**Kick-off memo: microplate shaker incubator**

Assay labs incubate microplates in one machine and shake them in another, and lose time and temperature between the two. We will build a bench microplate shaker incubator that does both in warm, moist air. Plan on 600 a year.

**Use**
- Takes four standard plates, 127.76 x 85.48 x 14.35 mm, 0.8 kg in all.
- Every well moves on the same horizontal circle, 1 to 2 mm across, at 300 to 1,100 rpm.
- Air from 10 °C above the room to 50 °C, in rooms at 15 to 28 °C.
- Holds 0.7 litres of water for humidity, refilled without moving the plates.
- The plates can be seen during a run, and come at least 130 mm forward for loading.
- Opening takes one hand and at most 25 N, and stops the shaking.
- A careless 100 N pull on the plates' support in its running position does no damage.
- The inside is wiped with 70% ethanol. Whatever holds plates or water comes out without tools.
- 2,000 hours a year for five years.

**Limits**
- 410 mm wide, 460 mm deep without the mains plug, 480 mm high.
- 27 kg, for two people to lift.
- 230 V through an IEC C14 inlet, at most 300 W. Readings go to a PC through a USB type B socket.
- IP31 and IEC 61010-1. A control fault must not take the air above 85 °C.

**Money and means**
- Factory cost 900 euros; 30,000 euros for all tooling.
- We are a sheet-metal shop. Two fitters assemble the machine with hand tools.

---

**What the orbit demands**

1. **Orbit 1.5 mm, top speed 1,250 rpm.** This leaves margin over 1,100 rpm. The acceleration is 0.75 mm x (131 rad/s)² = 12.9 m/s², or 1.3 g. A 2 mm orbit would raise every shaking force by a third.

2. **Plates laid as a pinwheel.** It measures 127.76 + 85.48 = 213.2 mm square and fits a 220 mm tray. Two rows of two would be 255.5 mm wide and take about half of the 44.5 mm air gap on each side of the tray.

**Shake the plates, not the oven**

3. **A fixed chamber over a drive in the base.** Shaking the whole chamber would avoid moving parts through its floor. But its tank and inner walls alone weigh about 3.6 kg, more than everything that orbits here, which I estimate at 2.7 kg empty.

4. **Three eccentric shafts in step.** Equal throws keep the drive plate from turning, so all wells trace the same circle. Two shafts would do this except where both throws line up with the shaft centres; there the idle one could reverse. A third shaft off that line prevents it. The price is accuracy: the throws must agree within 0.01 mm.

5. **Ball bearings throughout.** Five years at 1,100 rpm is 660 million turns. Each shaft runs in two 6001 bearings in a 20 mm steel block, and its post in a 608. The drive plate is 10 mm aluminium, to keep the orbiting mass low.

6. **A counterweight on each shaft.** Three at 910 g mm give 2,730 g mm. The loaded platform needs 3.5 kg x 0.75 mm = 2,625 g mm. Run empty, about 12 N stays unbalanced at top speed. The weights sit about 130 mm below the plates, so at most 45 N x 0.13 m = 6 N m rocks the cabinet. Its weight resists with about 31 N m.

7. **Motor beside the shafts, with a belt.** A motor in line below them would add its 40 mm body and 18 mm shaft: 433 + 58 = 491 mm, over the height limit. Pulleys of 25 and 50 mm turn 2,500 motor rpm into 1,250. The belt should wear first, so a hatch in the left side reaches it.

**Through a wet floor**

8. **Four 12 mm pillars in silicone boots.** The boots follow the orbit. They stand 22 mm above the floor and the door's sill only 6 mm, so a spill leaves at the front before it reaches the drive and the mains parts.

**A platform that draws out but does not rattle**

9. **Ball slides on the orbiting carrier, and a tapered lock pin.** A plain pin needs clearance and would hammer. An 8° taper wedges the table against the slides' back stops. The platform and its load, 1.9 kg, push with 25 N; the taper turns that into 25 x tan 8° = 3.5 N of lift, and the spring holds 5 N.

10. **A gusset behind the lock's tongue.** A 100 N pull acts at least 17.9 mm below the middle of the table's sheet. On an 18 x 1.5 mm tongue that gives 1,790 N mm / 6.75 mm³ = 265 MPa, above the yield of 304 stainless.

**Warm, moist air**

11. **Heater and fan above a false ceiling, with 9.5 mm ducts down both sides.** Hot parts stay out of reach. About 0.3 m² of 10 mm foam and the window lose some 1.5 W/K, or 52 W at 35 K. A 200 W heater leaves the rest for warm-up and bare edges. With up to 50 W for the 24 V supply, the input is rated at 250 W.

12. **Two water trays under the ceiling, 0.45 litres each.** They slide out over the plates.

13. **A separate cut-out at 75 °C, reset by hand.** It breaks the heater's live wire whatever the controller does.

**Door and panels**

14. **Magnets hold the door.** Four behind a 0.9 mm acetal skin pull an estimated 19 N, and the gasket pushes back with 13 N. A fifth works a reed switch that stops the motor. Six to hold the door would pull 28 N and need about 26 N at the grip, over the 25 N allowed.

15. **Polycarbonate window.** The laser would cut acrylic cleanly, but ethanol can craze it. Polycarbonate withstands ethanol, and loose screw holes keep strain off it. It chars under the laser, so the pane is bought cut and drilled from hard-coated sheet. Toughened glass would weigh about 0.4 kg more, and can't be drilled for the magnet bar's screws, 6.5 mm from its edge.

16. **One moulding for both control panels.** The tooling budget decides this: the same ABS part, with every window either panel needs, goes above and below the door. Printed films hide the unused ones. For the same reason the chamber is folded and welded, not moulded.

**Making**

- Cabinet: steel, 1 mm cover, door and rear panel, 1.5 mm base; laser, brake, powder coat. Bends have an inside radius of one thickness. Vents are 2.4 mm wide, below IP3X's 2.5 mm probe.
- Chamber, carrier, table and trays: 304 stainless; laser, brake, weld. Clinch nuts are harder than the sheet.
- Drive block and plate: all three bearing seats bored in one set-up.
- Eccentrics: turned, with the posts in jaws bored off centre.
- Fascias and knobs: injection moulded, with draft and even walls.
- Boots: pressed silicone, soft enough to strip from the mould.
- Gasket: extruded and mitred. Foam, mat and filters: die cut.
- Bought: motor, belt, bearings, slides, heater, fan, probe, cut-out, supply, relay, inlet, displays, magnets.

**Assembly**

1. Fit nuts, feet and the lower panel to the base.
2. Build the drive; bolt it down with motor, belt, supply, relay and inlet. Add the drive plate with its pillars.
3. Weld frame, roof and tank. Fit boots, then the inner walls with the fan from behind, then the back wall with heater, probe and cut-out. Seal the laps and add foam.
4. Lower the chamber over the pillars, screw it down and connect it.
5. Fit carrier and platform through the door opening, setting the slides so that the lock wedges. Add tray, mat and water trays.
6. Hang the door; fit the upper panel, rear panel, cover and hatch.

**Check against the brief**

- Four plates, 0.8 kg: they fit. Only the mat's grip holds them, and 1,100 rpm needs a friction coefficient of 1.0. The tray's rim stops any that creep. To be tested on a damp mat; if they creep, the tray needs stops round each plate.
- Orbit: met, 1.5 mm, between 1 and 2 mm. Speed: the gearing gives 1,250 rpm; steadiness at 300 rpm to be tested.
- Temperature range: to be tested, above all the low end, where motor and fan add heat.
- Water: met, 0.9 litres for the 0.7 asked, drawn out above the plates.
- Loading travel: met, 150 mm against 130 mm. Only 88 mm of the platform clears the frame, so the rear plates are laid by reaching in.
- View of the plates: to be tested. They show through the window, though at a flat angle, and the water trays hide part of the rear ones from above. Moist air can fog the single pane, which would then need heating.
- Opening force: to be tested, with the door switch. The estimate at the grip is (19 N x 344 mm - 13 N x 173 mm) / 282 mm = 15 N with a new gasket, and at most 19 N x 344 mm / 282 mm = 23 N once the gasket has gone slack. That leaves only 8% on an estimated pull: if the magnets exceed 25 N x 282 mm / 344 mm = 20.5 N, their skin must be thicker.
- 100 N pull: to be tested. With no friction the taper would let go at 5 N / tan 8° = 36 N. At a friction of 0.1, usual for greased steel, 100 N lifts the pin with only 100 N x tan (8° - 5.7°) = 4 N, which the spring holds; friction in the pin's bush helps it. If the taper's friction can fall below 0.09, the spring must be stronger.
- Ethanol: met by the materials; the hard-coated polycarbonate window withstands the wipe, as do the stainless steel, silicone, EPDM and acetal round it. Still open: the heater's sheath reaches 360 °C, and ethanol vapour can ignite at about 363 °C, so the heater needs a lower surface load. Removal without tools: met; the tray has two thumb nuts, and the water trays slide out.
- Five-year life: to be tested. Changing bearings means lifting the chamber out.
- Size: met, 366 x 416 x 433 mm over screw heads and knobs, within 410 x 460 x 480 mm. Mass: met, 22.5 kg of 27 kg.
- Power: met, 200 W + 50 W = 250 W of 300 W. C14 and USB B sockets: fitted.
- IP31, IEC 61010-1 and the 85 °C limit: to be tested. The ceiling's first resonance, estimated at 44 Hz against 21 Hz of shaking, needs the same.
- Cost: not costed. The shared fascia, folded sheet and bought units serve it, but parts and labour must be priced against 900 euros before release. Tooling: not costed; the shared mould serves it, and all moulds and dies need quotes against 30,000 euros.

design.py (build123d, millimetres) builds the pieces and their assembly, and ends with product, the parts list, where each made piece names the folder of its shop programs. Its other words: bodies: what moves as one, the first standing still; joins: how the copies of a body hold; joints: a tree, each at 0 in the pose drawn; after: joints that move first; holds_by: the pair that keeps a setting, or hand, or load; stops: copies that meet at the end of a range; loops: pins that close a linkage; couples: gears, screws, belts and cables; springs: their two ends; order: each copy with the way it comes from, and how far; show: about six seconds of the product at work; comes_out: pulls right out; carries: the load of its use; yearly: how many are made in a year; spec: the ratings, loads, sizes and flows of such a product; harnesses: wires and cables with their ends, holds and runs, cut to length. Part 1 of 3:

FILE: design.py
"""Microplate shaker incubator: a heated chamber round a draw-out platform that runs on a 1.5 mm orbit."""
import math
from functools import cache
from itertools import pairwise

from build123d import *


UP, DOWN, LEFT, RIGHT, FORE, AFT = (0, 0, 1), (0, 0, -1), (-1, 0, 0), (1, 0, 0), (0, -1, 0), (0, 1, 0)
ON, UNDER = (Align.CENTER, Align.CENTER, Align.MIN), (Align.CENTER, Align.CENTER, Align.MAX)
CUT, SIDES, FLIP = Mode.SUBTRACT, (-1, 1), Rot(180, 0, 0)
CLEAR = {3: 3.4, 4: 4.5, 5: 5.5}  # clearance holes
CLINCH = {3: (4.2, 6.3, 1.5), 4: (5.4, 7.9, 2), 5: (6.4, 8.7, 2)}  # clinch nuts: shank, body, height


def seat(at, out):
    return Location(Plane(at, z_dir=out))


def behind(seats, grip):
    """The far side of a joint, looking away from its screw."""
    return [s * Pos(0, 0, -grip) * FLIP for s in seats]


# Cabinet: its panels share one datum, the floor under the middle of the cover's front edge
T, T2 = 1, 1.5  # sheet; every bend has an inside radius of one thickness
HALF, TOP, FRONT, REAR = 180, 430, -20, 335
FOOT_H, BASE_SIDE, BASE_END, COVER_HEM = 12, 146, 107, 128
STIFFENER = (348, 24, 9)  # two under the drive: they lift the floor's rocking to twice the top speed
DECK, INSIDE, BASE_REAR = FOOT_H + T2, HALF - T - T2, REAR - T
FRAME_LOW, LEDGE, FLANGE = 110, 328, 22
MID = (FRAME_LOW + LEDGE) / 2
VENT = (2.4, 30, 8)  # slots for IP31: width, length, pitch
PORT = (25, 365, 12)  # blanked port in the right side: y, z, diameter
HATCH, HATCH_OPEN, HATCH_PITCH = (188, 92), (150, 76), (170, 50)  # in the left side, to the motor and its belt
HATCH_AT = Location(Plane((T - HALF, 190, 63), FORE, LEFT))

# Chamber
OPEN_X, OPEN_Z, RETURN = 153.5, 93, 26
FLOOR, CEILING, BACK, TANK_X = 120, 313, 281, 165
RIB_X, RIB_H, BAFFLE_LUG_Z = 135, 11, 141  # the baffle's flanges and lugs lift its first mode to twice the top speed
ROOF_Y, ROOF_Z, LUG = 45, 386, 18  # the heater's room over the ceiling
FOAM = 10
AIR_HOLE, AIR_PITCH, AIR_ROWS = 12, 18, (170, 215)
GRILLE, GRILLE_HOLE = ((9, 8), (15, 14), (21, 20), (27, 26), (33, 32)), 4.5  # in the carrier: radius and holes of each ring
INTAKE, INTAKE_HOLE = ((21, 11), (33, 17)), 10  # under the fan
FAN_AT, FAN, FAN_H, FAN_PITCH = (0, 165, CEILING + T), 80, 25, 71.5
HEATER_X, HEATER_Z, HEATER_REACH = 100, 352, 215
WATER_X, WATER_Y, WATER_Z, WATER_W, WATER_H, WATER_LIP = 95, 15, 254, 50, 46, 7
WATER_GRIP, GRIP_SCREWS = (46, 12, 15), [(s * 14, 0, WATER_H - 7.5) for s in SIDES]
SKID_GAP, RAIL_SLOT = 1.2, (34, 5, 41)  # a tray's tail under the ceiling; air slots in its rails: length, height, pitch

# Door
DOOR_Y, DOOR_BACK, DOOR_LOW, DOOR_HIGH = -42, -22.5, FRAME_LOW + 1, LEDGE - 1.7  # on its bushes' flanges, with 0.7 of end play
DOOR_OPEN, DOOR_SWING = 110, 220  # for loading; back against the cover's edge
WINDOW_X, WINDOW_LOW, WINDOW_HIGH = 141, 147, 292
PULL_Z, PULL_ROOT, PULL_KNEE, PULL_TIP, PULL_OUT = (178, 256), 135, 124, 101, 14
PANE_GAP, PANE_T, PANE_X, PANE_Z = 8, 4, (-164, 177), 104
PANE_Y = DOOR_Y + T + PANE_GAP + PANE_T  # its inner face
GASKET_X, GASKET_Z, GASKET_W, GASKET_H, GASKET_WALL = 159, 99, 9, 10.4, 0.7
PIVOT, PIVOT_D, BUSH_D, BUSH_HOLE, HINGE_T, HINGE_REACH = (-173, -35), 5, 7, 6.9, 2, 37
STRIKE_X, STRIKE_Z, STRIKE, STRIKE_PITCH = 170.5, 225, (12, 3, 144), 66
REED_Z, REED_OFF = 310, 7  # the reed's magnet faces one blade, clear of the dead spot at its middle
MAGNETS = [STRIKE_Z + s * z for s in SIDES for z in (24, 48)] + [REED_Z + REED_OFF]
MAGNET, SKIN = (6, 5), 0.9
BAR_W, BAR_T, BAR_Z, BAR_HOLES = STRIKE[0], FRONT - STRIKE[1] - PANE_Y, (165, MID + PANE_Z), (193, 257, 299)

# Fascias: one moulding, its panel leaning back; places on the panel are (across, up)
FASCIA_H, FASCIA_D, CREASE, LEAN, SHOULDER, WALL, DRAFT = 96, 46, 13, 15, 15, 2.5, 1
FASCIAS = [Pos(0, 0, 333), Pos(0, FRONT, 7)]
PANEL_Z, OVERLAY, OVERLAY_T, BEAD = 48.5, (328, 62), 0.3, (4, 1.5)
PANEL = Plane((0, (PANEL_Z - CREASE) * math.tan(math.radians(LEAN)) - FASCIA_D, PANEL_Z), RIGHT, Vector(FORE).rotate(Axis.X, -LEAN))
PANELS = [f * PANEL.location for f in FASCIAS]
FASCIA_BOSSES = [(s * 150, 0, z) for s in SIDES for z in (26, 71)]
INSERT_D, INSERT_L, WELL, PILOT = 5, 6, 9, (2.3, 5.9)
KEY_X, KEY_D, KEY_H, LAMP_AT, LAMP_HOLE, KNOB_X, KNOB_HOLE = (26, 7), 15, 0.6, (16.5, 9), 2.5, 121, 7.4
FILTER, FILTER_X, FILTER_T = (106, 28), 48, 0.5  # under the overlay
DISPLAY_X, DIGIT, DISPLAY_H, DISPLAY_T = 45.5, 12.7, 19, 7  # 0.56 inch LED digits, from their left edge
BOARD_DEEP, BOARD_T, BOARD_X, BOARD_H, PLUG_ROW = 8, 1.6, (-6, 142), 50, 16
BOARD_HOLES = [(x, s * 20) for x in (16.5, 135) for s in SIDES]
KNOB_D, KNOB_TIP, KNOB_H, KNOB_GAP = 19.5, 16.5, 19, 1.5
ENCODER_TOP, ENCODER_BUSH, SWITCH_TOP = 26.5, 7, 8.5  # over the board

# Drive: three eccentrics in step
THROW = 0.75
SHAFTS = [(0, 215), (-52, 125), (52, 125)]
BLOCK, BLOCK_Y = (144, 140, 20), 170
BLOCK_TOP, BLOCK_BOLTS = DECK + BLOCK[2], [(-58, 226), (58, 226), (-18, 112), (18, 112)]
MAIN_BEARING, POST_BEARING = (12, 28, 8, 17.1), (8, 22, 7, 12.5)  # 6001 and 608: bore, outside, width, inner ring
TIGHT, LEAD_IN = 0.01, 0.4  # the outer rings in their seats
JOURNAL, TAIL, GROOVE_D, GROOVE_W = 2 * MAIN_BEARING[2], 2.8, 11.5, 1.1  # DIN 471 groove
COLLAR_D, COLLAR_H, FLAT, STEP_D, POST_H, POST_TAP = 16, 28.5, 7, 11, 6.8, 8
PLATE_Z, PLATE_T = BLOCK_TOP + COLLAR_H + 1, 10
SEAT_D, SEAT_H = 17, 4  # the counterweight stands on this shoulder, and the pulley on the counterweight
WEIGHT_Z, WEIGHT_T, WEIGHT_R, WEIGHT_HUB = BLOCK_TOP + SEAT_H, 8, 29, 13
PULLEY_Z, PULLEY_RIM, PULLEY_H, PULLEY_SCREW = WEIGHT_Z + WEIGHT_T, 7, 14, 10.5
BELT_Z, BELT_D, BELT_SPAN, BELT_ANGLE, TAKE_UP = PULLEY_Z + PULLEY_RIM / 2, 3, 99.3, 195, 4
SHAFT_PULLEY, MOTOR_PULLEY = (50, COLLAR_D, 28), (25, 5, 16)  # at the belt's middle, bore, hub
MOTOR_AT = Vector(SHAFTS[0]) + Vector(BELT_SPAN, 0).rotate(Axis.Z, BELT_ANGLE)
MOTOR_Z, MOTOR_D, MOTOR_BOSS, MOTOR_PCD, BRACKET = 63, 42, 16, 30, (44, 31, 50)  # bracket: width, legs, feet
POSTS = [(x, y + THROW) for x, y in SHAFTS]
MAIN_KEEPERS = [(x, y + s * (MAIN_BEARING[1] / 2 + 3)) for x, y in SHAFTS for s in SIDES]  # screws whose washers hold the outer rings in
POST_KEEPERS = [(x + s * (POST_BEARING[1] / 2 + 3), y) for x, y in POSTS for s in SIDES]
SENSOR_AT = (SHAFTS[2][0], SHAFTS[2][1] + WEIGHT_R + 7, BLOCK_TOP)
SENSOR_HOLES = [(SENSOR_AT[0] + s * 9, SENSOR_AT[1]) for s in SIDES]

# Platform
CARRIER_X, CARRIER_Y, CARRIER_Z, APRON, CHEEK = 113.5, (22, 274), 148, 26, (50, 226)
GRILLE_Y = 220
SLIDE_X, SLIDE_Y, SLIDE_L, SLIDE_H, TRAVEL = 77, 48, 220, 10, 150
PILLAR_AT, RAIL_AT = (22, 202), (50, 174)  # screws of the fixed and the moving rail, from the slide's front
PILLARS = [(s * SLIDE_X, SLIDE_Y + y) for s in SIDES for y in PILLAR_AT]
TABLE_POSTS = [(s * SLIDE_X, SLIDE_Y + y) for s in SIDES for y in RAIL_AT]
PILLAR_D, PILLAR_H, PILLAR_TAP, KEY_HOLE, COLLAR_HOLE = 12, CARRIER_Z - T - PLATE_Z - PLATE_T, 12, 11, 22
TABLE_X, TABLE_Y, TABLE_Z, TABLE_LIP = 107, 42, 170, 16
BOOT_H, BOOT_WALL, BOOT_NECK, BOOT_BORE = 22, 2, 3, 11.6
BOOT_SQUEEZE = 0.4  # its groove presses on the floor's faces and on the edge of the hole
TRAY, TRAY_H, MAT, MAT_T = 220, 14, 216, 2  # takes four SBS plates, 127.76 x 85.48, as a pinwheel 213.2 square
TRAY_Y = TABLE_Y + TRAY / 2
TRAY_STUDS, TRAY_SHIFT = [seat((s * 99, TRAY_Y, TABLE_Z), DOWN) for s in SIDES], 4  # the tray slides back from under the lock's knob
BARREL_D, BARREL_H, BARREL_BORE, BARREL_CAP, LIFT = 15, 19.5, 9.92, 2.5, 6
LOCK_AT = Vector(0, TABLE_Y - BARREL_D / 2, CARRIER_Z + 4)
LINER = (8, 10, 15)  # the pin's bush: bore, outside, length
PISTON_D = BARREL_BORE - (LINER[1] - LINER[0]) - 0.08  # runs free in the bush, whose bore closes as it is pressed in
RAMP, TAPER = (math.tan(math.radians(a)) for a in (20, 8))  # the catch's ramp and the pin's tip; the seat and the pin's nose
NOSE_D, NOSE_L, NOSE_TIP, PISTON, SLEEVE_D, STEM_D, STEM_L = 6, 2.6, 1, (0.8, 4.3), 6, 5, 8
NOSE_END = NOSE_D - 2 * NOSE_L * TAPER
NOSE_CONE, RESERVE = (NOSE_END - NOSE_TIP) / 2 * RAMP, 0.6  # the knob stands so far off the barrel: the spring bears on the taper
CATCH_D, CATCH_H, CATCH_TOP, CATCH_BACK, GUSSET = 24, 3.4, 7, 0.1, 26
CATCH_BORE = NOSE_D - 2 * (LOCK_AT.Z - CARRIER_Z - CATCH_H) * TAPER + 2 * CATCH_BACK
CATCH_RIM = CATCH_H - (CATCH_D - CATCH_TOP) / 2 * RAMP
SPRING_D, SPRING_WIRE, SPRING_FREE, SPRING_L = 7.6, 0.6, 19.5, BARREL_H - BARREL_CAP - PISTON[1]
LOCK_NECK, LOCK_NECK_H, LOCK_CAP, LOCK_CAP_H, LOCK_DOME, LOCK_INSERT = 13, 13, 20, 5, 2.5, 6
LOCK_KNOB = Pos(LOCK_AT) * Pos(0, 0, BARREL_H + RESERVE)

# Electrical units
SUPPLY = Location((126, 214, DECK), (0, 0, 90))
RELAY = Pos(0, 307, DECK)  # behind the chamber's rear seam
INLET = Location(Plane((-120, BASE_REAR, 55), LEFT, AFT))
USB = Location(Plane((120, REAR - T, 385), LEFT, AFT))
CUTOUT = Location(Plane((-45, BACK + T, HEATER_Z), LEFT, AFT))
CUTOUT_CAP, RESET_PLUG, RESET_HOLE = 16, CUTOUT * Pos(0, 0, REAR - BACK - T), 8
PROBE, FAN_GROMMET, FAN_HOLE = seat((30, BACK + T, 298), AFT), seat((50, BACK + T, 340), AFT), 6
EARTHS = [seat((-80, 310, DECK), UP), seat((-140, REAR - T, 250), FORE), seat((-145, 270, TOP - T), DOWN), seat((-125, BACK + T, 305), AFT)]  # base, rear panel, cover, chamber

# Screw seats, each on the face under the head
TOP_SCREWS = [seat((s * x, 12, TOP), UP) for s in SIDES for x in (58.5, 108.5, 158.5)]
HEM_SCREWS = [seat((s * HALF, y, 137), (s, 0, 0)) for s in SIDES for y in (30, 260)]
CORNER_SCREWS = [seat((s * HALF, REAR - 12, 400), (s, 0, 0)) for s in SIDES]
REAR_SCREWS = [seat((s * 150, REAR, 98), AFT) for s in SIDES]
FRAME_SCREWS, WALL_SCREWS = ([seat((s * (HALF - T), y, FLOOR), (s, 0, 0)) for s in SIDES] for y in (FRONT + 12, BACK + 12))
FLOOR_SCREWS, ROOF_SCREWS = ([seat((x, BACK + T, z), AFT) for x in (-140, 0, 140)] for z in (FLOOR - 11, ROOF_Z + 10))
BAFFLE_SCREWS = [seat((s * OPEN_X, -5, z), (-s, 0, 0)) for s in SIDES for z in (158, 288)]
LUG_SCREWS = [seat((s * x, BACK + T, z), AFT) for x, z in ((OPEN_X - 8.5, BAFFLE_LUG_Z), (95, CEILING + 10)) for s in SIDES]
HATCH_SCREWS = [HATCH_AT * Pos(0, 0, T) * p for p in GridLocations(*HATCH_PITCH, 2, 2).locations]
BAR_SCREWS = [seat((STRIKE_X, PANE_Y - PANE_T, z), FORE) for z in BAR_HOLES]
STRIKE_SCREWS = [seat((STRIKE_X, FRONT - STRIKE[1], STRIKE_Z + k * STRIKE_PITCH), FORE) for k in (-1, 0, 1)]
HINGE_HOLES = [(15, 25), (30, 25)]  # from the pivot
HINGE_FACES = [(FRAME_LOW - HINGE_T, DOWN), (LEDGE + HINGE_T, UP)]
HINGE_SCREWS = [seat((PIVOT[0] + x, PIVOT[1] + y, z), out) for z, out in HINGE_FACES for x, y in HINGE_HOLES]
PIVOTS = [seat((*PIVOT, DOOR_LOW), DOWN), seat((*PIVOT, DOOR_HIGH), UP)]
PANE_SCREWS = [seat((x, PANE_Y, MID + z), AFT) for x, z in ((-148, 0), (148, 0), (0, -88), (0, 88))]
FASCIA_SCREWS = [[f * Pos(b) * seat((0, t, 0), AFT) for b in FASCIA_BOSSES] for f, t in zip(FASCIAS, (T, T2))]
FEET = [seat((s * 148, y, FOOT_H), DOWN) for s in SIDES for y in (20, 305)]
BLOCK_SCREWS = [seat((*p, FOOT_H), DOWN) for p in BLOCK_BOLTS]
KEEPERS = [Pos(*p, BLOCK_TOP) for p in MAIN_KEEPERS] + [Pos(*p, PLATE_Z) * FLIP for p in POST_KEEPERS]
BRACKET_HOLES = [(0, s * (BRACKET[2] - 8)) for s in SIDES]
BRACKET_SCREWS = [Pos(MOTOR_AT) * Pos(*p, DECK + T2) for p in BRACKET_HOLES]
MOTOR_HOLES = PolarLocations(MOTOR_PCD / 2, 4, 45).locations
SUPPLY_HOLES = [(29, 0), (-26, 0)]  # its two M3 holes, 55 apart
SUPPLY_SCREWS = [SUPPLY * Pos(*p, -T2) * FLIP for p in SUPPLY_HOLES]
RELAY_HOLES, INLET_HOLES, USB_HOLES, CUTOUT_HOLES = ([Pos(s * x, 0, z) for s in SIDES] for x, z in ((23.8, 3), (20, 3), (14, T), (15, 1)))
RELAY_SCREWS, INLET_SCREWS = [RELAY * p for p in RELAY_HOLES], [INLET * p for p in INLET_HOLES]
USB_SCREWS, CUTOUT_SCREWS = [USB * p for p in USB_HOLES], [CUTOUT * p for p in CUTOUT_HOLES]
FAN_HOLES = [(x * FAN_PITCH / 2, y * FAN_PITCH / 2) for x in SIDES for y in SIDES]
FAN_SCREWS = [Pos(FAN_AT) * Pos(*p, -T) * FLIP for p in FAN_HOLES]
GLANDS = [seat((s * HEATER_X, BACK + T, HEATER_Z), AFT) for s in SIDES]
BASE_TIES = [seat((x, y, DECK), UP) for x, y in ((-100, 266), (-60, 266), (50, 266), (125, 25), (110, 315), (-20, 40), (-110, 95), (95, 95))]
BASE_TIES += [seat((INSIDE, y, 60), LEFT) for y in (100, 225)]
WALL_TIES = [seat((x, BACK + T, z), AFT) for x, z in ((-15, 124), (-15, 300), (25, 375), (150, 124), (150, 300), (150, 370), (100, 305))]
TIES = BASE_TIES + WALL_TIES + [seat((145, ROOF_Y, 360), FORE)]


# ---- Sheet metal ----

def bent(along, points, t, start, end):
    """A folded strip from start to end along an axis. The points follow one face; the metal lies to their left."""
    plane = {"x": Plane.YZ.offset(start), "y": Plane.XZ.offset(-end), "z": Plane.XY.offset(start)}[along]
    face = [Vector(p) for p in points]
    left = [Vector(a.Y - b.Y, b.X - a.X).normalized() for a, b in pairwise(face)]
    other = [p + (m + n) * (t / (1 + m.dot(n))) for p, m, n in zip(face, left[:1] + left, left + left[-1:])]
    with BuildPart() as strip:
        with BuildSketch(plane) as section:
            Polygon(*face, *other[::-1], align=None)
            for p, q, (m, n) in zip(face[1:], other[1:], pairwise(left)):
                for corner, radius in zip((q, p) if m.cross(n).Z > 0 else (p, q), (t, 2 * t)):
                    fillet(section.vertices().sort_by_distance(corner)[0], radius)
        extrude(amount=end - start)
    return strip.part


def slab(xs, ys, zs):
    """A box between two values of x, of y and of z."""
    spans = (xs, ys, zs)
    return Solid.make_box(*(abs(b - a) for a, b in spans), Plane(tuple(min(s) for s in spans)))


def bores(seats, d, reach=6):
    """Holes that reach to both sides of each seat."""
    return [s * Solid.make_cylinder(d / 2, 2 * reach, Plane.XY.offset(-reach)) for s in seats]


def grille(at, rings, d):
    return bores([Pos(at) * p for r, count in rings for p in PolarLocations(r, count).locations], d)


def vents(at, count):
    with BuildPart() as slots:
        with BuildSketch(Plane(at, RIGHT, FORE)):
            with GridLocations(VENT[2], 0, count, 1):
                SlotOverall(VENT[1], VENT[0], rotation=90)
        extrude(amount=5, both=True)
    return slots.part


def cable_window(fascia):
    """Lets the plugs through to the board behind a fascia."""
    with BuildPart() as window:
        with BuildSketch(Plane(fascia.position + Vector(sum(BOARD_X) / 2, 0, PANEL_Z - 6), RIGHT, FORE)):
            RectangleRounded(136, 52, 8)
        extrude(amount=5, both=True)
    return window.part


def make_base():
    x, edge = HALF - T, 2 * T2
    with BuildPart() as base:
        add(bent("y", [(-x, BASE_SIDE), (-x, FOOT_H), (x, FOOT_H), (x, BASE_SIDE)], T2, FRONT + edge, BASE_REAR - edge))
        add(bent("x", [(FRONT, FRAME_LOW), (FRONT, FOOT_H), (BASE_REAR, FOOT_H), (BASE_REAR, BASE_END)], T2, edge - x, x - edge))  # the front wall meets the frame
        add(slab((-x, PIVOT[0] + HINGE_REACH + 0.5), (FRONT, FRONT + T2), (FRAME_LOW - HINGE_T - 0.3, FRAME_LOW)), mode=CUT)  # for the hinge plate
        add([slab((s * INSIDE, s * x), (FRONT + T, BASE_REAR), (FOOT_H + 5, BASE_SIDE)) for s in SIDES])  # the sides close the corners
        add([cable_window(FASCIAS[1]), vents((30, BASE_REAR, 60), 20)], mode=CUT)
        with Locations(INLET):
            Box(27.5, 32, 10, mode=CUT)  # IEC C14 cut-out
        with BuildSketch(HATCH_AT):
            RectangleRounded(*HATCH_OPEN, 8)
        extrude(amount=-T2, mode=CUT)
        add(bores(HEM_SCREWS + REAR_SCREWS + BRACKET_SCREWS + RELAY_SCREWS + HATCH_SCREWS, CLINCH[4][0]) + bores(FEET, CLINCH[5][0]) + bores(INLET_SCREWS, CLINCH[3][0]), mode=CUT)
        add(bores(FRAME_SCREWS + WALL_SCREWS + FASCIA_SCREWS[1], CLEAR[4]) + bores(BLOCK_SCREWS, CLEAR[5]) + bores(SUPPLY_SCREWS, CLEAR[3]), mode=CUT)
    return base.part


def make_hatch():
    with BuildPart() as hatch:
        with BuildSketch():
            RectangleRounded(*HATCH, 5)
            with GridLocations(*HATCH_PITCH, 2, 2):
                Circle(CLEAR[4] / 2, mode=CUT)
        extrude(amount=T)
    return hatch.part


@cache
def make_stiffener():
    length, width, deep = STIFFENER
    with BuildPart() as channel:
        add(bent("x", [(-width / 2, 0), (-width / 2, -deep), (width / 2, -deep), (width / 2, 0)], T2, -length / 2, length / 2))
        add(bores([Pos(x, 0, -deep) for x, _ in BLOCK_BOLTS], KEY_HOLE), mode=CUT)
    return channel.part


def make_cover():
    with BuildPart() as cover:
        add(bent("y", [(HALF, COVER_HEM), (HALF, TOP), (-HALF, TOP), (-HALF, COVER_HEM)], T, 0, REAR))
        add([slab((s * (HALF - T), s * HALF), (FRONT, 0), (COVER_HEM, LEDGE)) for s in SIDES])  # the sides reach forward beside the frame
        add(bores(TOP_SCREWS + HEM_SCREWS + CORNER_SCREWS, CLEAR[4]) + bores([seat((HALF, *PORT[:2]), RIGHT)], PORT[2]), mode=CUT)
    return cover.part


def make_rear_panel():
    x, y, top = HALF - T, REAR - FLANGE, TOP - T
    with BuildPart() as panel:
        add(bent("x", [(REAR, BASE_END - LUG), (REAR, top), (y, top)], T, 2 * T - x, x - 2 * T))
        add(bent("z", [(x, y), (x, REAR), (-x, REAR), (-x, y)], T, BASE_SIDE + 2, top - 2 * T))
        add(vents((0, REAR, 385), 20), mode=CUT)
        with Locations(USB):
            Box(13, 12, 10, mode=CUT)  # USB type B
        add(bores(REAR_SCREWS, CLEAR[4]) + bores(CORNER_SCREWS, CLINCH[4][0]) + bores(USB_SCREWS, CLEAR[3]) + bores([RESET_PLUG], RESET_HOLE), mode=CUT)
    return panel.part


def make_front_frame():
    x, top, flat = INSIDE - 2 * T, TOP - T, OPEN_X + 2 * T
    with BuildPart() as frame:
        add(bent("x", [(FLANGE + 2, top), (0, top), (0, LEDGE), (FRONT, LEDGE), (FRONT, MID)], T, 2 * T - HALF, HALF - 2 * T))
        add(bent("x", [(FRONT, MID), (FRONT, FRAME_LOW), (FRONT + FLANGE, FRAME_LOW)], T, -x, x))
        add(slab((T - HALF, HALF - T), (FRONT, FRONT + T), (COVER_HEM + 1, LEDGE - 3)))
        add(bent("z", [(-INSIDE, FRONT + FLANGE), (-INSIDE, FRONT), (INSIDE, FRONT), (INSIDE, FRONT + FLANGE)], T, FLOOR - 7, FLOOR + 7))  # lugs for the base
        add([slab((-flat - 1, flat + 1), (FRONT, FRONT + T), (MID - OPEN_Z, MID + OPEN_Z)), cable_window(FASCIAS[0])], mode=CUT)
        jamb = bent("z", [(OPEN_X, FRONT + RETURN), (OPEN_X, FRONT), (flat + 2, FRONT)], T, MID - OPEN_Z + 1.5, MID + OPEN_Z - 1.5)
        add([jamb, jamb.mirror(Plane.YZ)])
        add(bores(TOP_SCREWS + FRAME_SCREWS + HINGE_SCREWS, CLINCH[4][0], 3) + bores(STRIKE_SCREWS, CLINCH[3][0]), mode=CUT)
        add(bores(BAFFLE_SCREWS + FASCIA_SCREWS[0], CLEAR[4]), mode=CUT)
    return frame.part


def make_tank():
    x, low, front, flange = TANK_X + T, FLOOR - T, FRONT + T, TANK_X - 15
    with BuildPart() as tank:
        add(bent("y", [(-x, ROOF_Z), (-x, low), (x, low), (x, ROOF_Z)], T, front, BACK))
        add(slab((-x, x), (front, ROOF_Y), (LEDGE - T, ROOF_Z)), mode=CUT)
        chamfer(tank.edges().filter_by(Axis.X).group_by(Axis.Y)[0].group_by(Axis.Z)[-1], T)  # clears the frame's bend
        add(slab((-flange - 1.5, flange + 1.5), (BACK - 3, BACK), (low, FLOOR)), mode=CUT)
        add(bent("x", [(BACK, low - LUG), (BACK, FLOOR), (BACK - 4, FLOOR)], T, -flange, flange))
        add(bores([Pos(px, py - THROW, FLOOR) for px, py in PILLARS], COLLAR_HOLE) + bores(FLOOR_SCREWS, CLINCH[4][0]), mode=CUT)
    return tank.part


def make_roof():
    with BuildPart() as roof:
        add(bent("x", [(BACK - T, ROOF_Z + LUG), (BACK - T, ROOF_Z), (ROOF_Y, ROOF_Z), (ROOF_Y, LEDGE - T), (FRONT + 3, LEDGE - T)], T, -TANK_X, TANK_X))
        add(slab((-TANK_X, PIVOT[0] + HINGE_REACH), (FRONT, -5), (CEILING, LEDGE)), mode=CUT)  # clears the hinge's nuts
        add(bores(ROOF_SCREWS, CLINCH[4][0]), mode=CUT)
    return roof.part


def make_back_wall():
    x = TANK_X + T + 4
    with BuildPart() as wall:
        add(slab((-x, x), (BACK, BACK + T), (FLOOR - T - LUG, ROOF_Z + LUG)))
        add(bent("z", [(-INSIDE, BACK + FLANGE), (-INSIDE, BACK), (INSIDE, BACK), (INSIDE, BACK + FLANGE)], T, FLOOR - 12, FLOOR + 12))
        add(bores(WALL_SCREWS, CLINCH[4][0]) + bores(FLOOR_SCREWS + ROOF_SCREWS + LUG_SCREWS, CLEAR[4]) + bores(CUTOUT_SCREWS, CLINCH[3][0]), mode=CUT)
        add(bores(GLANDS, 10.5) + bores([PROBE], 8.5) + bores([FAN_GROMMET], FAN_HOLE) + bores([CUTOUT], CUTOUT_CAP + 0.3), mode=CUT)
    return wall.part


def make_baffle():
    """Ceiling and inner walls: air rises through the grille and comes back through the rows of holes."""
    x, top, front, low, high = OPEN_X + 2 * T, CEILING + T, FRONT + 2 * T, BAFFLE_LUG_Z - LUG / 2, BAFFLE_LUG_Z + LUG / 2
    with BuildPart() as baffle:
        add(bent("y", [(x, FLOOR), (x, top), (-x, top), (-x, FLOOR)], T, front, BACK))
        add([slab((-RIB_X - 1.5, RIB_X + 1.5), y, (CEILING, top)) for y in ((front, front + 3), (BACK - 3, BACK))], mode=CUT)
        add(slab((-x, x), (BACK - 3, BACK), (low - 1.5, high + 1.5)), mode=CUT)
        add(bent("x", [(front, CEILING + RIB_H), (front, CEILING), (BACK, CEILING), (BACK, CEILING + LUG)], T, -RIB_X, RIB_X))
        lug = bent("z", [(x, BACK - 4), (x, BACK), (x - LUG, BACK)], T, low, high)
        add([lug, lug.mirror(Plane.YZ)])
        add(bores([seat((s * x, AIR_PITCH * k, z), RIGHT) for s in SIDES for k in range(1, 15) for z in AIR_ROWS], AIR_HOLE), mode=CUT)
        add(grille(FAN_AT, INTAKE, INTAKE_HOLE) + bores(FAN_SCREWS, CLEAR[4]) + bores(BAFFLE_SCREWS + LUG_SCREWS, CLINCH[4][0], 3), mode=CUT)
    return baffle.part


@cache
def make_water_rail():
    """The chamber's air crosses the water through its slots."""
    drop, half = CEILING - WATER_Z - WATER_H + T, (BACK - WATER_Y) / 2 - 4
    with BuildPart() as rail:
        add(bent("y", [(14, 0), (0, 0), (0, -drop), (-WATER_LIP, -drop)], T, -half, half))
        with BuildSketch(Plane.YZ):
            with Locations((0, -(drop + T) / 2)), GridLocations(RAIL_SLOT[2], 0, 6, 1):
                SlotOverall(*RAIL_SLOT[:2])
        extrude(amount=T, mode=CUT)
    return rail.part


@cache
def make_water_trough():
    x, half = WATER_W / 2, (BACK - WATER_Y) / 2 - T
    with BuildPart() as trough:
        add(bent("y", [(-x - WATER_LIP, WATER_H - T), (-x, WATER_H - T), (-x, 0), (x, 0), (x, WATER_H - T), (x + WATER_LIP, WATER_H - T)], T, -half, half))
    return trough.part


@cache
def make_water_end():
    with BuildPart() as end:
        with BuildSketch(Plane.XZ):
            RectangleRounded(WATER_W, WATER_H, 2 * T, align=(Align.CENTER, Align.MIN))
        extrude(amount=T)
        add(bores([seat(p, AFT) for p in GRIP_SCREWS], CLEAR[3]), mode=CUT)
    return end.part


@cache
def make_water_tail():
    """Closes the tray at the back. Its skid runs under the ceiling, and holds a tray with 0.45 l level as it is drawn out."""
    high = CEILING - SKID_GAP - WATER_Z
    with BuildPart() as tail:
        add(bent("x", [(0, 0), (0, high), (-8, high)], T, -WATER_W / 2, WATER_W / 2))
        fillet(tail.edges().filter_by(Axis.Y).group_by(Axis.Z)[0], 2 * T)
    return tail.part


def make_water_grip():
    with BuildPart() as grip:
        Box(*WATER_GRIP, align=(Align.CENTER, Align.MAX, Align.CENTER))
        with Locations([seat((p[0], 0, 0), AFT) for p in GRIP_SCREWS]):
            Hole(2.3 / 2, 9.5)
    return grip.part


def make_door():
    low, high, (z0, z1) = DOOR_LOW, DOOR_HIGH, PULL_Z
    with BuildPart() as door:
        add(bent("x", [(DOOR_BACK, high), (DOOR_Y, high), (DOOR_Y, low), (DOOR_BACK, low)], T, 2 * T - HALF, HALF - 2 * T))
        add(bent("z", [(-HALF, DOOR_BACK), (-HALF, DOOR_Y), (HALF, DOOR_Y), (HALF, DOOR_BACK)], T, low + 2 * T, high - 2 * T))
        add([slab((-HALF, HALF), (DOOR_Y + 3, DOOR_BACK), z) for z in ((low, low + T), (high - T, high))])  # top and bottom close the corners
        with BuildSketch(Plane.XZ.offset(-DOOR_Y)) as window:
            Polygon((-WINDOW_X, WINDOW_LOW), (WINDOW_X, WINDOW_LOW), (WINDOW_X, z0 - 4), (PULL_ROOT, z0), (PULL_ROOT, z1), (WINDOW_X, z1 + 7), (WINDOW_X, WINDOW_HIGH), (-WINDOW_X, WINDOW_HIGH), align=None)
            fillet([v for v in window.vertices() if abs(v.X) > PULL_ROOT + 1], 4)
        extrude(amount=-T, mode=CUT)
        add(bent("z", [(PULL_TIP, DOOR_Y - PULL_OUT), (PULL_KNEE, DOOR_Y - PULL_OUT), (PULL_ROOT - 2, DOOR_Y), (WINDOW_X, DOOR_Y)], T, z0, z1))
        fillet(door.edges().filter_by(Axis.Y).filter_by_position(Axis.X, PULL_TIP - 0.1, PULL_TIP + 0.1), 3)
        add(bores(PIVOTS, BUSH_HOLE), mode=CUT)
    return door.part


@cache
def make_hinge_plate():
    with BuildPart() as plate:
        with BuildSketch() as outline:
            Polygon((-6, -7), (13, -7), (HINGE_REACH, 15), (HINGE_REACH, 32), (-2, 32), (-2, 14.5), (-6, 14.5), align=None)
            fillet(outline.vertices().sort_by_distance((0, 0, 0))[0], 5)
            Circle(PIVOT_D / 2, mode=CUT)
            with Locations(HINGE_HOLES):
                Circle(CLEAR[4] / 2, mode=CUT)
        extrude(amount=HINGE_T)
    return plate.part


def make_strike():
    with BuildPart() as strike:
        with BuildSketch():
            RectangleRounded(STRIKE[0], STRIKE[2], 2)
        extrude(amount=STRIKE[1])
        with Locations([(0, k * STRIKE_PITCH, STRIKE[1]) for k in (-1, 0, 1)]):
            CounterSinkHole(CLEAR[3] / 2, 3.4, counter_sink_angle=90)
    return strike.part


def make_pane():
    """Bought cut and drilled from hard-coated sheet."""
    with BuildPart() as pane:
        add(slab(PANE_X, (PANE_Y - PANE_T, PANE_Y), (MID - PANE_Z, MID + PANE_Z)))
        fillet(pane.edges().filter_by(Axis.Y), 1)
        add(bores(PANE_SCREWS, 5) + bores(BAR_SCREWS, CLEAR[3]), mode=CUT)  # loose, as polycarbonate grows when warm
    return pane.part


def make_magnet_bar():
    """Shuts the magnets in against the pane, and meets the strike in their place."""
    with BuildPart() as bar:
        add(slab((-BAR_W / 2, BAR_W / 2), BAR_Z, (-BAR_T, 0)))
        with Locations([(0, z) for z in MAGNETS]):
            Hole(MAGNET[0] / 2 + 0.05, BAR_T - SKIN)
        with Locations([(0, z) for z in BAR_HOLES]):
            Hole(PILOT[0] / 2)
    return bar.part


@cache
def make_gasket(half):
    """A hollow D strip of 60 Shore A, mitred at both ends."""
    r = GASKET_W / 2
    with BuildPart() as gasket:
        with BuildSketch(Plane.YZ):
            for inset, mode in ((0, Mode.ADD), (GASKET_WALL, CUT)):
                with Locations((0, inset)):
                    Rectangle(2 * (r - inset), GASKET_H - r - inset, align=(Align.CENTER, Align.MIN), mode=mode)
                with Locations((0, GASKET_H - r)):
                    Circle(r - inset, mode=mode)
        extrude(amount=half + r, both=True)
        for s in SIDES:
            split(bisect_by=Plane((s * half, 0, 0), z_dir=(-s, 1, 0)))
    return gasket.part


@cache
def make_boot():
    """Snaps into the chamber's floor, and grips a pillar well above the door's sill; its wall follows the orbit. It stands as moulded"""
    waist, bore, neck = COLLAR_HOLE / 2, PILLAR_D / 2 + 2.5, BOOT_H - BOOT_NECK
    with BuildPart() as boot:
        with BuildSketch(Plane.XZ):
            Polygon((bore, -T - 2), (waist + 2, -T - 2), (waist + 2, -T), (waist + BOOT_SQUEEZE, -T), (waist + BOOT_SQUEEZE, -BOOT_SQUEEZE), (waist + 3, -BOOT_SQUEEZE), (waist + 3, 2),
                    (bore + BOOT_WALL, 3), (bore - 1 + BOOT_WALL, BOOT_H - 1), (BOOT_BORE / 2, BOOT_H), (BOOT_BORE / 2, neck), (bore - 1, neck - 1), (bore, 2), align=None)
        revolve(axis=Axis.Z)
    return boot.part


def make_foam(width, depth, holes=()):
    with BuildPart() as foam:
        Box(width, depth, FOAM, align=ON)
        for at in holes:
            with Locations(at):
                Hole(COLLAR_HOLE / 2 + 5)
    return foam.part


SIDE_FOAM, TOP_FOAM, BACK_FOAM = (265, 175), (2 * TANK_X, 228), (2 * TANK_X, 130)
FLOOR_FOAM_Y = 140
FLOOR_FOAM = (2 * TANK_X, 266, [(x, y - THROW - FLOOR_FOAM_Y) for x, y in PILLARS])


# ---- Fascias ----

def fascia_body(inset):
    """The fascia's outer shape, or the room so far inside it."""
    draft, lean = math.tan(math.radians(DRAFT)), math.tan(math.radians(LEAN))
    front, x, top = inset - FASCIA_D, HALF - inset, FASCIA_H - inset
    with BuildPart() as body:
        with BuildSketch(Plane.YZ):
            Polygon((0, -1), (0, top + 1), (front + (top + 1 - CREASE) * lean, top + 1), (front, CREASE), (front, -1), align=None)
        extrude(amount=HALF + 1, both=True)
        for at, inward in (((x, 0, 0), LEFT), ((-x, 0, 0), RIGHT), ((0, 0, top), DOWN), ((0, 0, inset), UP)):
            split(bisect_by=Plane(at, z_dir=Vector(inward) + Vector(0, draft, 0)))
        fillet(body.edges().filter_by(Axis.X).sort_by(Axis.Z)[-2], SHOULDER - inset)
        edges = [e for e in body.edges() if e.center().Y < -1 and (abs(e.center().X) > 1 or e.center().Z < CREASE / 2)]
        fillet(edges, max(3 - inset, 1))
    return body.part


def make_fascia(pilots=True):
    with BuildPart() as fascia:
        add(fascia_body(0))
        add(fascia_body(WALL), mode=CUT)
        with BuildPart(mode=Mode.PRIVATE) as bosses:  # cored from the front, under the overlay
            with Locations([seat(b, FORE) for b in FASCIA_BOSSES]):
                Cone(4.5, 5.1, FASCIA_D, align=ON)
            split(bisect_by=PANEL.offset(-1), keep=Keep.BOTTOM)
        add(bosses.part)
        with Locations([seat(b, FORE) for b in FASCIA_BOSSES]):
            Cylinder(INSERT_D / 2, WELL, align=ON, mode=CUT)
            with Locations((0, 0, WELL)):
                Cone(2.8, 3.3, FASCIA_D, align=ON, mode=CUT)
        with BuildPart(mode=Mode.PRIVATE) as bead:  # round the overlay
            for grow, taper, mode in ((2 * BEAD[0] + 1, 30, Mode.ADD), (1, -30, CUT)):
                with BuildSketch():
                    RectangleRounded(OVERLAY[0] + grow, OVERLAY[1] + grow, 2 + grow / 2)
                extrude(amount=BEAD[1], taper=taper, mode=mode)
            fillet(bead.edges().group_by(Axis.Z)[-1], 1.2)
        add(PANEL.location * bead.part)
        with BuildSketch(PANEL.offset(-FILTER_T)):  # the filter's recess
            with Locations((FILTER_X, 0)):
                RectangleRounded(FILTER[0] + 0.4, FILTER[1] + 0.4, 2)
        extrude(amount=FILTER_T, taper=-30, mode=CUT)
        with Locations([PANEL.location * Pos(*p, -BOARD_DEEP) for p in BOARD_HOLES]):
            Cone(2.8, 4.6, BOARD_DEEP - 2, align=ON)  # steep enough to leave the core
            with Locations((0, 0, PILOT[1])):
                Cone(2, 2.65, BOARD_DEEP - PILOT[1], align=ON, mode=CUT)
                Cone(0.3, PILOT[0] / 2 - 0.05, 2.7, align=UNDER, mode=CUT)
            Cone(PILOT[0] / 2 - 0.05, 0.3, 2.7, align=ON, mode=CUT)  # the moulded spots for the drill
            if pilots:
                Cylinder(PILOT[0] / 2, PILOT[1], align=ON, mode=CUT)
        with BuildSketch(Plane(PANEL.origin, RIGHT, FORE)):  # windows under the overlay
            with Locations([(x, -0.3) for x in KEY_X]):
                Circle(4)
            with Locations((LAMP_AT[0], LAMP_AT[1] - 0.6)):
                Circle(2)
            with Locations((DISPLAY_X + 2 * DIGIT, -0.3)):
                RectangleRounded(4 * DIGIT + 1.2, DISPLAY_H + 1.2, 0.6)
            with Locations((KNOB_X, 0)):
                Circle(9.5)
        extrude(amount=8, both=True, mode=CUT)
    return fascia.part


def display_window(digits):
    """Its middle, width, height and corner radius."""
    return DISPLAY_X + digits * DIGIT / 2, 0, digits * DIGIT + 1.4, DISPLAY_H + 1.4, 1


def make_overlay(digits, keys):
    """One film, with a pillow embossed over each switch."""
    x, y, *window = display_window(digits)
    with BuildPart() as overlay:
        with BuildSketch():
            RectangleRounded(*OVERLAY, 2)
            with Locations((x, y)):
                RectangleRounded(*window, mode=CUT)
            with Locations((KNOB_X, 0)):
                Circle(KNOB_HOLE / 2, mode=CUT)
            if keys > 1:
                with Locations(LAMP_AT):
                    Circle(LAMP_HOLE / 2, mode=CUT)
        extrude(amount=OVERLAY_T)
        for z, mode in ((OVERLAY_T, Mode.ADD), (0, CUT)):
            with Locations([(x, 0, z) for x in KEY_X[:keys]]):
                Cone(KEY_D / 2, KEY_D / 2 - KEY_H, KEY_H, align=ON, mode=mode)
    return overlay.part


def make_filter():
    """Stuck under the overlay, it closes the windows of display and lamp."""
    with BuildPart() as film:
        with BuildSketch():
            with Locations((FILTER_X, 0)):
                RectangleRounded(*FILTER, 2)
            with Locations([(x, 0) for x in KEY_X]):
                Circle(KEY_D / 2 + 0.3, mode=CUT)
        extrude(amount=FILTER_T)
    return film.part


def make_board():
    with BuildPart() as board:
        with BuildSketch():
            with Locations((sum(BOARD_X) / 2, 0)):
                Rectangle(BOARD_X[1] - BOARD_X[0], BOARD_H)
            with Locations(BOARD_HOLES):
                Circle(1.6, mode=CUT)
            with Locations([(KNOB_X + s * 5.6, 0) for s in SIDES]):
                SlotOverall(2.8, 1.5, rotation=90, mode=CUT)  # for the encoder's lugs
        extrude(amount=BOARD_T)
    return board.part


KNOB_FLOOR, KNOB_SLEEVE, KNOB_GRIP = ENCODER_TOP - BOARD_DEEP - KNOB_GAP, 7.5, 2.8


@cache
def make_knob():
    r = KNOB_D / 2
    with BuildPart() as knob:
        with BuildSketch(Plane.XZ) as section:
            Polygon((r - 2, 0), (r, 0), (r - 0.2, 5), (r - 0.9, 5.7), (KNOB_TIP / 2, KNOB_H), (0, KNOB_H), (0, KNOB_SLEEVE), (4.4, KNOB_SLEEVE), (4.6, KNOB_FLOOR), (KNOB_TIP / 2 - 1.7, KNOB_FLOOR), align=None)
            fillet(section.vertices().group_by(Axis.Y)[-1].sort_by(Axis.X)[-1], 1.2)
        revolve(axis=Axis.Z)
        with BuildSketch(Plane.XY.offset(KNOB_FLOOR - KNOB_GRIP)) as socket:  # grips the encoder's 6 mm D shaft
            Circle(2.97)
            with Locations((0, 1.47)):
                Rectangle(6, 3, align=(Align.CENTER, Align.MIN), mode=CUT)
        extrude(socket.sketch, amount=KNOB_GRIP, mode=CUT)
        extrude(socket.sketch, amount=KNOB_SLEEVE + KNOB_GRIP - KNOB_FLOOR, taper=-0.6, mode=CUT)
        with Locations((0, 0, KNOB_FLOOR - KNOB_GRIP)), PolarLocations(3.25, 2, 225, 180):
            Cone(0.3, 0.4, KNOB_GRIP, align=ON)  # crush ribs
    return knob.part


# ---- Drive ----

def make_drive_block():
    with BuildPart() as block:
        with Locations((0, BLOCK_Y)):
            Box(*BLOCK, align=UNDER)
        with Locations(SHAFTS):
            CounterBoreHole(12, (MAIN_BEARING[1] - TIGHT) / 2, JOURNAL)
        chamfer(block.edges().filter_by(GeomType.CIRCLE).group_by(Axis.Z)[-1], LEAD_IN)
        with Locations(BLOCK_BOLTS):
            Hole(5 / 2)
        with Locations(SENSOR_HOLES + MAIN_KEEPERS):
            Hole(3 / 2, 8)
    return block.part


@cache
def make_eccentric():
    with BuildPart() as shaft:
        Cylinder(MAIN_BEARING[0] / 2, JOURNAL + TAIL, align=UNDER)
        with Locations((0, 0, -JOURNAL)):
            Cylinder(MAIN_BEARING[0], GROOVE_W, align=UNDER, mode=CUT)
            Cylinder(GROOVE_D / 2, GROOVE_W, align=UNDER)
        Cylinder(COLLAR_D / 2 - 0.01, COLLAR_H, align=ON)
        Cylinder(SEAT_D / 2, SEAT_H, align=ON)
        add(slab((-COLLAR_D, COLLAR_D), (FLAT, COLLAR_D), (SEAT_H, COLLAR_H)), mode=CUT)  # for the set screws
        with Locations((0, THROW, COLLAR_H)):
            Cylinder(STEP_D / 2, 1, align=ON)
            Cylinder(POST_BEARING[0] / 2, 1 + POST_H, align=ON)
        chamfer(shaft.edges().group_by(Axis.Z)[0] + shaft.edges().group_by(Axis.Z)[-1], 0.4)
        with Locations((0, THROW, COLLAR_H + 1 + POST_H)):
            Hole(4 / 2, POST_TAP)
    return shaft.part


@cache
def make_counterweight():
    """910 g mm opposite the post: the three balance the 2.7 kg that orbits, and 0.9 kg of plates."""
    with BuildPart() as weight:
        with BuildSketch() as outline:
            Circle(WEIGHT_R)
            Rectangle(2 * WEIGHT_R, WEIGHT_R, align=(Align.CENTER, Align.MIN), mode=CUT)
            RectangleRounded(2 * WEIGHT_HUB, 2 * WEIGHT_HUB, 8)
            fillet([v for v in outline.vertices() if abs(v.Y) < 0.1], 2)
            Circle(COLLAR_D / 2, mode=CUT)
        extrude(amount=WEIGHT_T)
        with Locations(seat((0, WEIGHT_HUB, WEIGHT_T / 2), AFT)):
            Cylinder(4 / 2, WEIGHT_HUB, align=UNDER, mode=CUT)
    return weight.part


def make_pulley(pitch, bore, hub):
    with BuildPart() as pulley:
        Cylinder(pitch / 2 + 1.5, PULLEY_RIM, align=ON)
        Cylinder(hub / 2, PULLEY_H, align=ON)
        with BuildSketch(Plane.XZ):
            with Locations(((pitch - BELT_D) / 2, PULLEY_RIM / 2)):
                SlotOverall(10, 4, align=(Align.MIN, Align.CENTER))
        revolve(axis=Axis.Z, mode=CUT)
        Hole(bore / 2)
        with Locations(seat((0, 0, PULLEY_SCREW), AFT)):
            Cylinder(4 / 2 if bore > 8 else 3 / 2, hub / 2, align=ON, mode=CUT)
    return pulley.part


def make_motor_bracket():
    width, leg, foot = BRACKET
    h = MOTOR_Z - DECK
    with BuildPart() as bracket:
        add(bent("x", [(foot, T2), (leg, T2), (leg, h), (-leg, h), (-leg, T2), (-foot, T2)], T2, -width / 2, width / 2))
        add(bores([Pos(0, 0, h)], MOTOR_BOSS + 0.3) + bores([Pos(0, 0, h) * p for p in MOTOR_HOLES], CLEAR[3]), mode=CUT)
        with BuildSketch():
            with Locations(BRACKET_HOLES):
                SlotCenterToCenter(2 * TAKE_UP, CLEAR[4])  # to tension the belt
        extrude(amount=T2, mode=CUT)
    return bracket.part


def make_drive_plate():
    """Three bearing eyes in a triangle, and an arm to each pillar."""
    arms = zip((POSTS[1], POSTS[0], POSTS[2], POSTS[0]), PILLARS)
    with BuildPart() as plate:
        with BuildSketch() as outline:
            for a, b in (*pairwise(POSTS + POSTS[:1]), *arms):
                SlotCenterPoint((Vector(a) + Vector(b)) / 2, b, 22)
            with Locations(POSTS):
                Circle(19)
        extrude(amount=PLATE_T)
        with Locations([Pos(p) * FLIP for p in POSTS]):
            CounterBoreHole(9, (POST_BEARING[1] - TIGHT) / 2, POST_BEARING[2])
        chamfer([e for e in plate.edges(Select.LAST).group_by(Axis.Z)[0] if e.is_closed], LEAD_IN)
        with Locations([Pos(p) * FLIP for p in POST_KEEPERS]):
            Hole(3 / 2, 6.5)
        with Locations(PILLARS):
            Hole(CLEAR[5] / 2)
    return plate.part


@cache
def make_pillar():
    with BuildPart() as pillar:
        Cylinder(PILLAR_D / 2, PILLAR_H, align=ON)
        chamfer(pillar.edges().filter_by(GeomType.CIRCLE), 0.4)
        with Locations(Pos(0, 0, PILLAR_H), FLIP):
            Hole(5 / 2, PILLAR_TAP)
    return pillar.part

# ---- Platform ----

def make_carrier():
    (front, rear), low = CARRIER_Y, CARRIER_Z - T
    with BuildPart() as carrier:
        add(bent("y", [(-CARRIER_X, CHEEK[1]), (-CARRIER_X, low), (CARRIER_X, low), (CARRIER_X, CHEEK[1])], T, front + 3, rear))
        with BuildSketch(Plane.YZ):
            Polygon((front + 3, CARRIER_Z + 8), CHEEK, (front + 3, CHEEK[1]), align=None)
        extrude(amount=CARRIER_X, both=True, mode=CUT)
        add(bent("x", [(front + 4, CARRIER_Z), (front, CARRIER_Z), (front, CARRIER_Z - APRON)], T, 2 * T - CARRIER_X, CARRIER_X - 2 * T))
        fillet(carrier.edges().filter_by(Axis.Y).group_by(Axis.Z)[0], 2)
        add(grille((0, GRILLE_Y, low), GRILLE, GRILLE_HOLE) + bores([Pos(*p, low) for p in PILLARS], CLEAR[5]) + bores([Pos(LOCK_AT)], 2 * NOSE_D), mode=CUT)
    return carrier.part


def make_table():
    rear = TABLE_Y + TRAY - 2
    with BuildPart() as table:
        add(slab((-TABLE_X, TABLE_X), (TABLE_Y + 4, rear), (TABLE_Z - T2, TABLE_Z)))
        for x0, x1, lip in ((-TABLE_X, -11, TABLE_LIP), (-9, 9, TABLE_Z - LOCK_AT.Z), (11, TABLE_X, TABLE_LIP)):  # the middle tongue carries the lock
            add(bent("x", [(TABLE_Y + 5, TABLE_Z), (TABLE_Y, TABLE_Z), (TABLE_Y, TABLE_Z - lip)], T2, x0, x1))
        fillet(table.edges().filter_by(Axis.Y).filter_by_position(Axis.Z, LOCK_AT.Z, TABLE_Z - TABLE_LIP), 2)
        add(bores([Pos(*p, TABLE_Z) for p in TABLE_POSTS], 7.1) + bores([Pos(*p, TABLE_Z) for p in PILLARS], KEY_HOLE) + bores(TRAY_STUDS, 6), mode=CUT)
        with BuildSketch(Plane.XY.offset(TABLE_Z)):
            with Locations((0, TRAY_Y)):
                RectangleRounded(110, 160, 10)  # lightens what is shaken
            with Locations([(p.position.X, TRAY_Y + TRAY_SHIFT / 2) for p in TRAY_STUDS]):
                SlotCenterToCenter(TRAY_SHIFT, CLEAR[4], rotation=90)
        extrude(amount=-T2, mode=CUT)
    return table.part


def make_tray():
    """Holds a spill, and comes off for washing on two thumb nuts. Its corners are welded shut"""
    x = TRAY / 2
    with BuildPart() as tray:
        for along in "xy":
            add(bent(along, [(-x, TRAY_H), (-x, 0), (x, 0), (x, TRAY_H)], T, 2 * T - x, x - 2 * T))
        add([slab((-x, x), (s * x, s * (x - T)), (3, TRAY_H)) for s in SIDES])  # front and back close the corners
    return tray.part


def make_mat():
    """Only its tack holds the plates; at top speed, 1.3 g, the tray's rim keeps in any that creep."""
    with BuildPart() as mat:
        with BuildSketch():
            RectangleRounded(MAT, MAT, 2)
        extrude(amount=MAT_T)
    return mat.part


def make_lock_catch():
    """A greased ramp round a taper seat. The slides are set so that the pin bears on the seat's front, and wedges the table against their back stops."""
    with BuildPart() as catch:
        with BuildSketch(Plane.XZ):
            Polygon((CATCH_BORE / 2 - CATCH_H * TAPER, 0), (CATCH_D / 2, 0), (CATCH_D / 2, CATCH_RIM), (CATCH_TOP / 2, CATCH_H), (CATCH_BORE / 2, CATCH_H), align=None)
        revolve(axis=Axis.Z)
    return catch.part


def make_lock_gusset():
    """Stands behind the table's tongue, and takes a tug at the locked platform."""
    high = TABLE_Z - T2 - LOCK_AT.Z
    with BuildPart() as gusset:
        with BuildSketch():
            Polygon((2, 0), (GUSSET, 0), (GUSSET, -3), (3, -high), (0, -high), (0, -2), align=None)
        extrude(amount=T2)
    return gusset.part


def make_lock_barrel():
    with BuildPart() as barrel:
        Cylinder(BARREL_D / 2, BARREL_H, align=ON)
        chamfer(barrel.edges().filter_by(GeomType.CIRCLE), 0.4)
        with Locations(FLIP):
            CounterBoreHole(STEM_D / 2 + 0.05, BARREL_BORE / 2, BARREL_H - BARREL_CAP)
    return barrel.part


def make_lock_pin():
    stop = BARREL_H - BARREL_CAP - LIFT
    with BuildPart() as pin:
        Cone(NOSE_END / 2, NOSE_D / 2, NOSE_L, align=UNDER)
        with Locations((0, 0, -NOSE_L)):
            Cone(NOSE_TIP / 2, NOSE_END / 2, NOSE_CONE, align=UNDER)  # rides up the catch
        Cylinder(SLEEVE_D / 2, stop, align=ON)  # its shoulder ends the lift
        with Locations((0, 0, PISTON[0])):
            Cylinder(PISTON_D / 2, PISTON[1] - PISTON[0], align=ON)
        Cylinder(STEM_D / 2, BARREL_H + RESERVE + STEM_L, align=ON)
        chamfer(pin.edges().group_by(Axis.Z)[-1], 0.5)
    return pin.part


def make_lock_knob():
    rim, top = LOCK_NECK_H + LOCK_CAP_H - LOCK_DOME, LOCK_NECK_H + LOCK_CAP_H
    with BuildPart() as knob:
        with BuildSketch(Plane.XZ):
            with BuildLine():
                Polyline((0, top), (0, 0), (LOCK_NECK / 2, 0), (LOCK_NECK / 2, LOCK_NECK_H), (LOCK_CAP / 2, LOCK_NECK_H), (LOCK_CAP / 2, rim))
                TangentArc((0, top), (LOCK_CAP / 2, rim), tangent=(1, 0))
            make_face()
        revolve(axis=Axis.Z)
        with Locations(FLIP):
            Hole(LOCK_INSERT / 2, STEM_L + 1.5)
    return knob.part


# ---- Bought parts ----

@cache
def make_ring(*steps, bore=0):
    """A stack of cylinders, each (diameter, from, to), with a bore."""
    with BuildPart() as ring:
        for d, z0, z1 in steps:
            with Locations((0, 0, z0)):
                Cylinder(d / 2, z1 - z0, align=ON)
        if bore:
            Hole(bore / 2)
    return ring.part


@cache
def make_screw(kind, d, length):
    """A pan, tapping, button or countersunk screw, or a set screw."""
    head, high = {"pan": {3: (5.6, 2.4), 4: (8, 3.1), 5: (9.5, 3.7)}, "tapping": {2.9: (5.5, 2.4)}, "button": {3: (5.7, 1.65), 4: (7.6, 2.2), 5: (9.5, 2.75)}}.get(kind, {}).get(d, (0, 0))
    with BuildPart() as screw:
        Cylinder(d / 2, length, align=UNDER)
        chamfer(screw.edges().group_by(Axis.Z)[0], d / 9)
        if head:
            Cylinder(head / 2, high, align=ON)
            fillet(screw.edges().group_by(Axis.Z)[-1], 0.7 * high)
        if kind == "countersunk":
            Cone(d / 2, 1.12 * d, 0.62 * d, align=UNDER)
        with BuildSketch(Plane.XY.offset(high)):
            if kind in ("pan", "tapping"):
                Rectangle(d, d / 5)
                Rectangle(d / 5, d)
            else:
                RegularPolygon((0.25 if kind == "set" else 0.31) * d, 6, major_radius=False)
        extrude(amount=-0.4 * d, mode=CUT)
    return screw.part


@cache
def make_nut(d, flats, high):
    with BuildPart() as nut:
        with BuildSketch():
            RegularPolygon(flats / 2, 6, major_radius=False)
            Circle(d / 2, mode=CUT)
        extrude(amount=high)
    return nut.part


def make_clinch_nut(d):
    shank, body, high = CLINCH[d]
    return make_ring((shank, -0.9, 0), (body, 0, high), bore=d)


def make_bearing(size):
    """The inner and the outer ring."""
    bore, outside, width, inner = size
    with BuildPart() as outer:
        add(make_ring((outside, 0, width), bore=outside - 4))
        add(make_ring((outside - 3, 0.3, width - 0.3), bore=inner + 0.1))
    return make_ring((inner, 0, width), bore=bore), outer.part


def make_circlip():
    with BuildPart() as clip:
        add(make_ring((15.5, 0, 1), bore=GROOVE_D))
        add(slab((-1, 1), (0, 10), (0, 1)), mode=CUT)
    return clip.part


@cache
def make_foot():
    with BuildPart() as foot:
        Cone(12.5, 10.5, FOOT_H, align=ON)
        with Locations((0, 0, FOOT_H)):
            CounterBoreHole(5.3 / 2, 5.5, FOOT_H - 3.4)
    return foot.part


def make_grommet(hole, bore):
    rim = round(1.4 * hole)
    return make_ring((rim, -T - 2, -T), (hole, -T, 0), (rim, 0, 2.5), bore=bore)


@cache
def make_tie_mount():
    with BuildPart() as mount:
        Box(19, 19, 1, align=ON)
        Box(9, 9, 4.5, align=ON)
        with Locations((0, 0, 1.5)):
            Box(10, 4, 1.8, align=ON, mode=CUT)
            Box(4, 10, 1.8, align=ON, mode=CUT)
    return mount.part
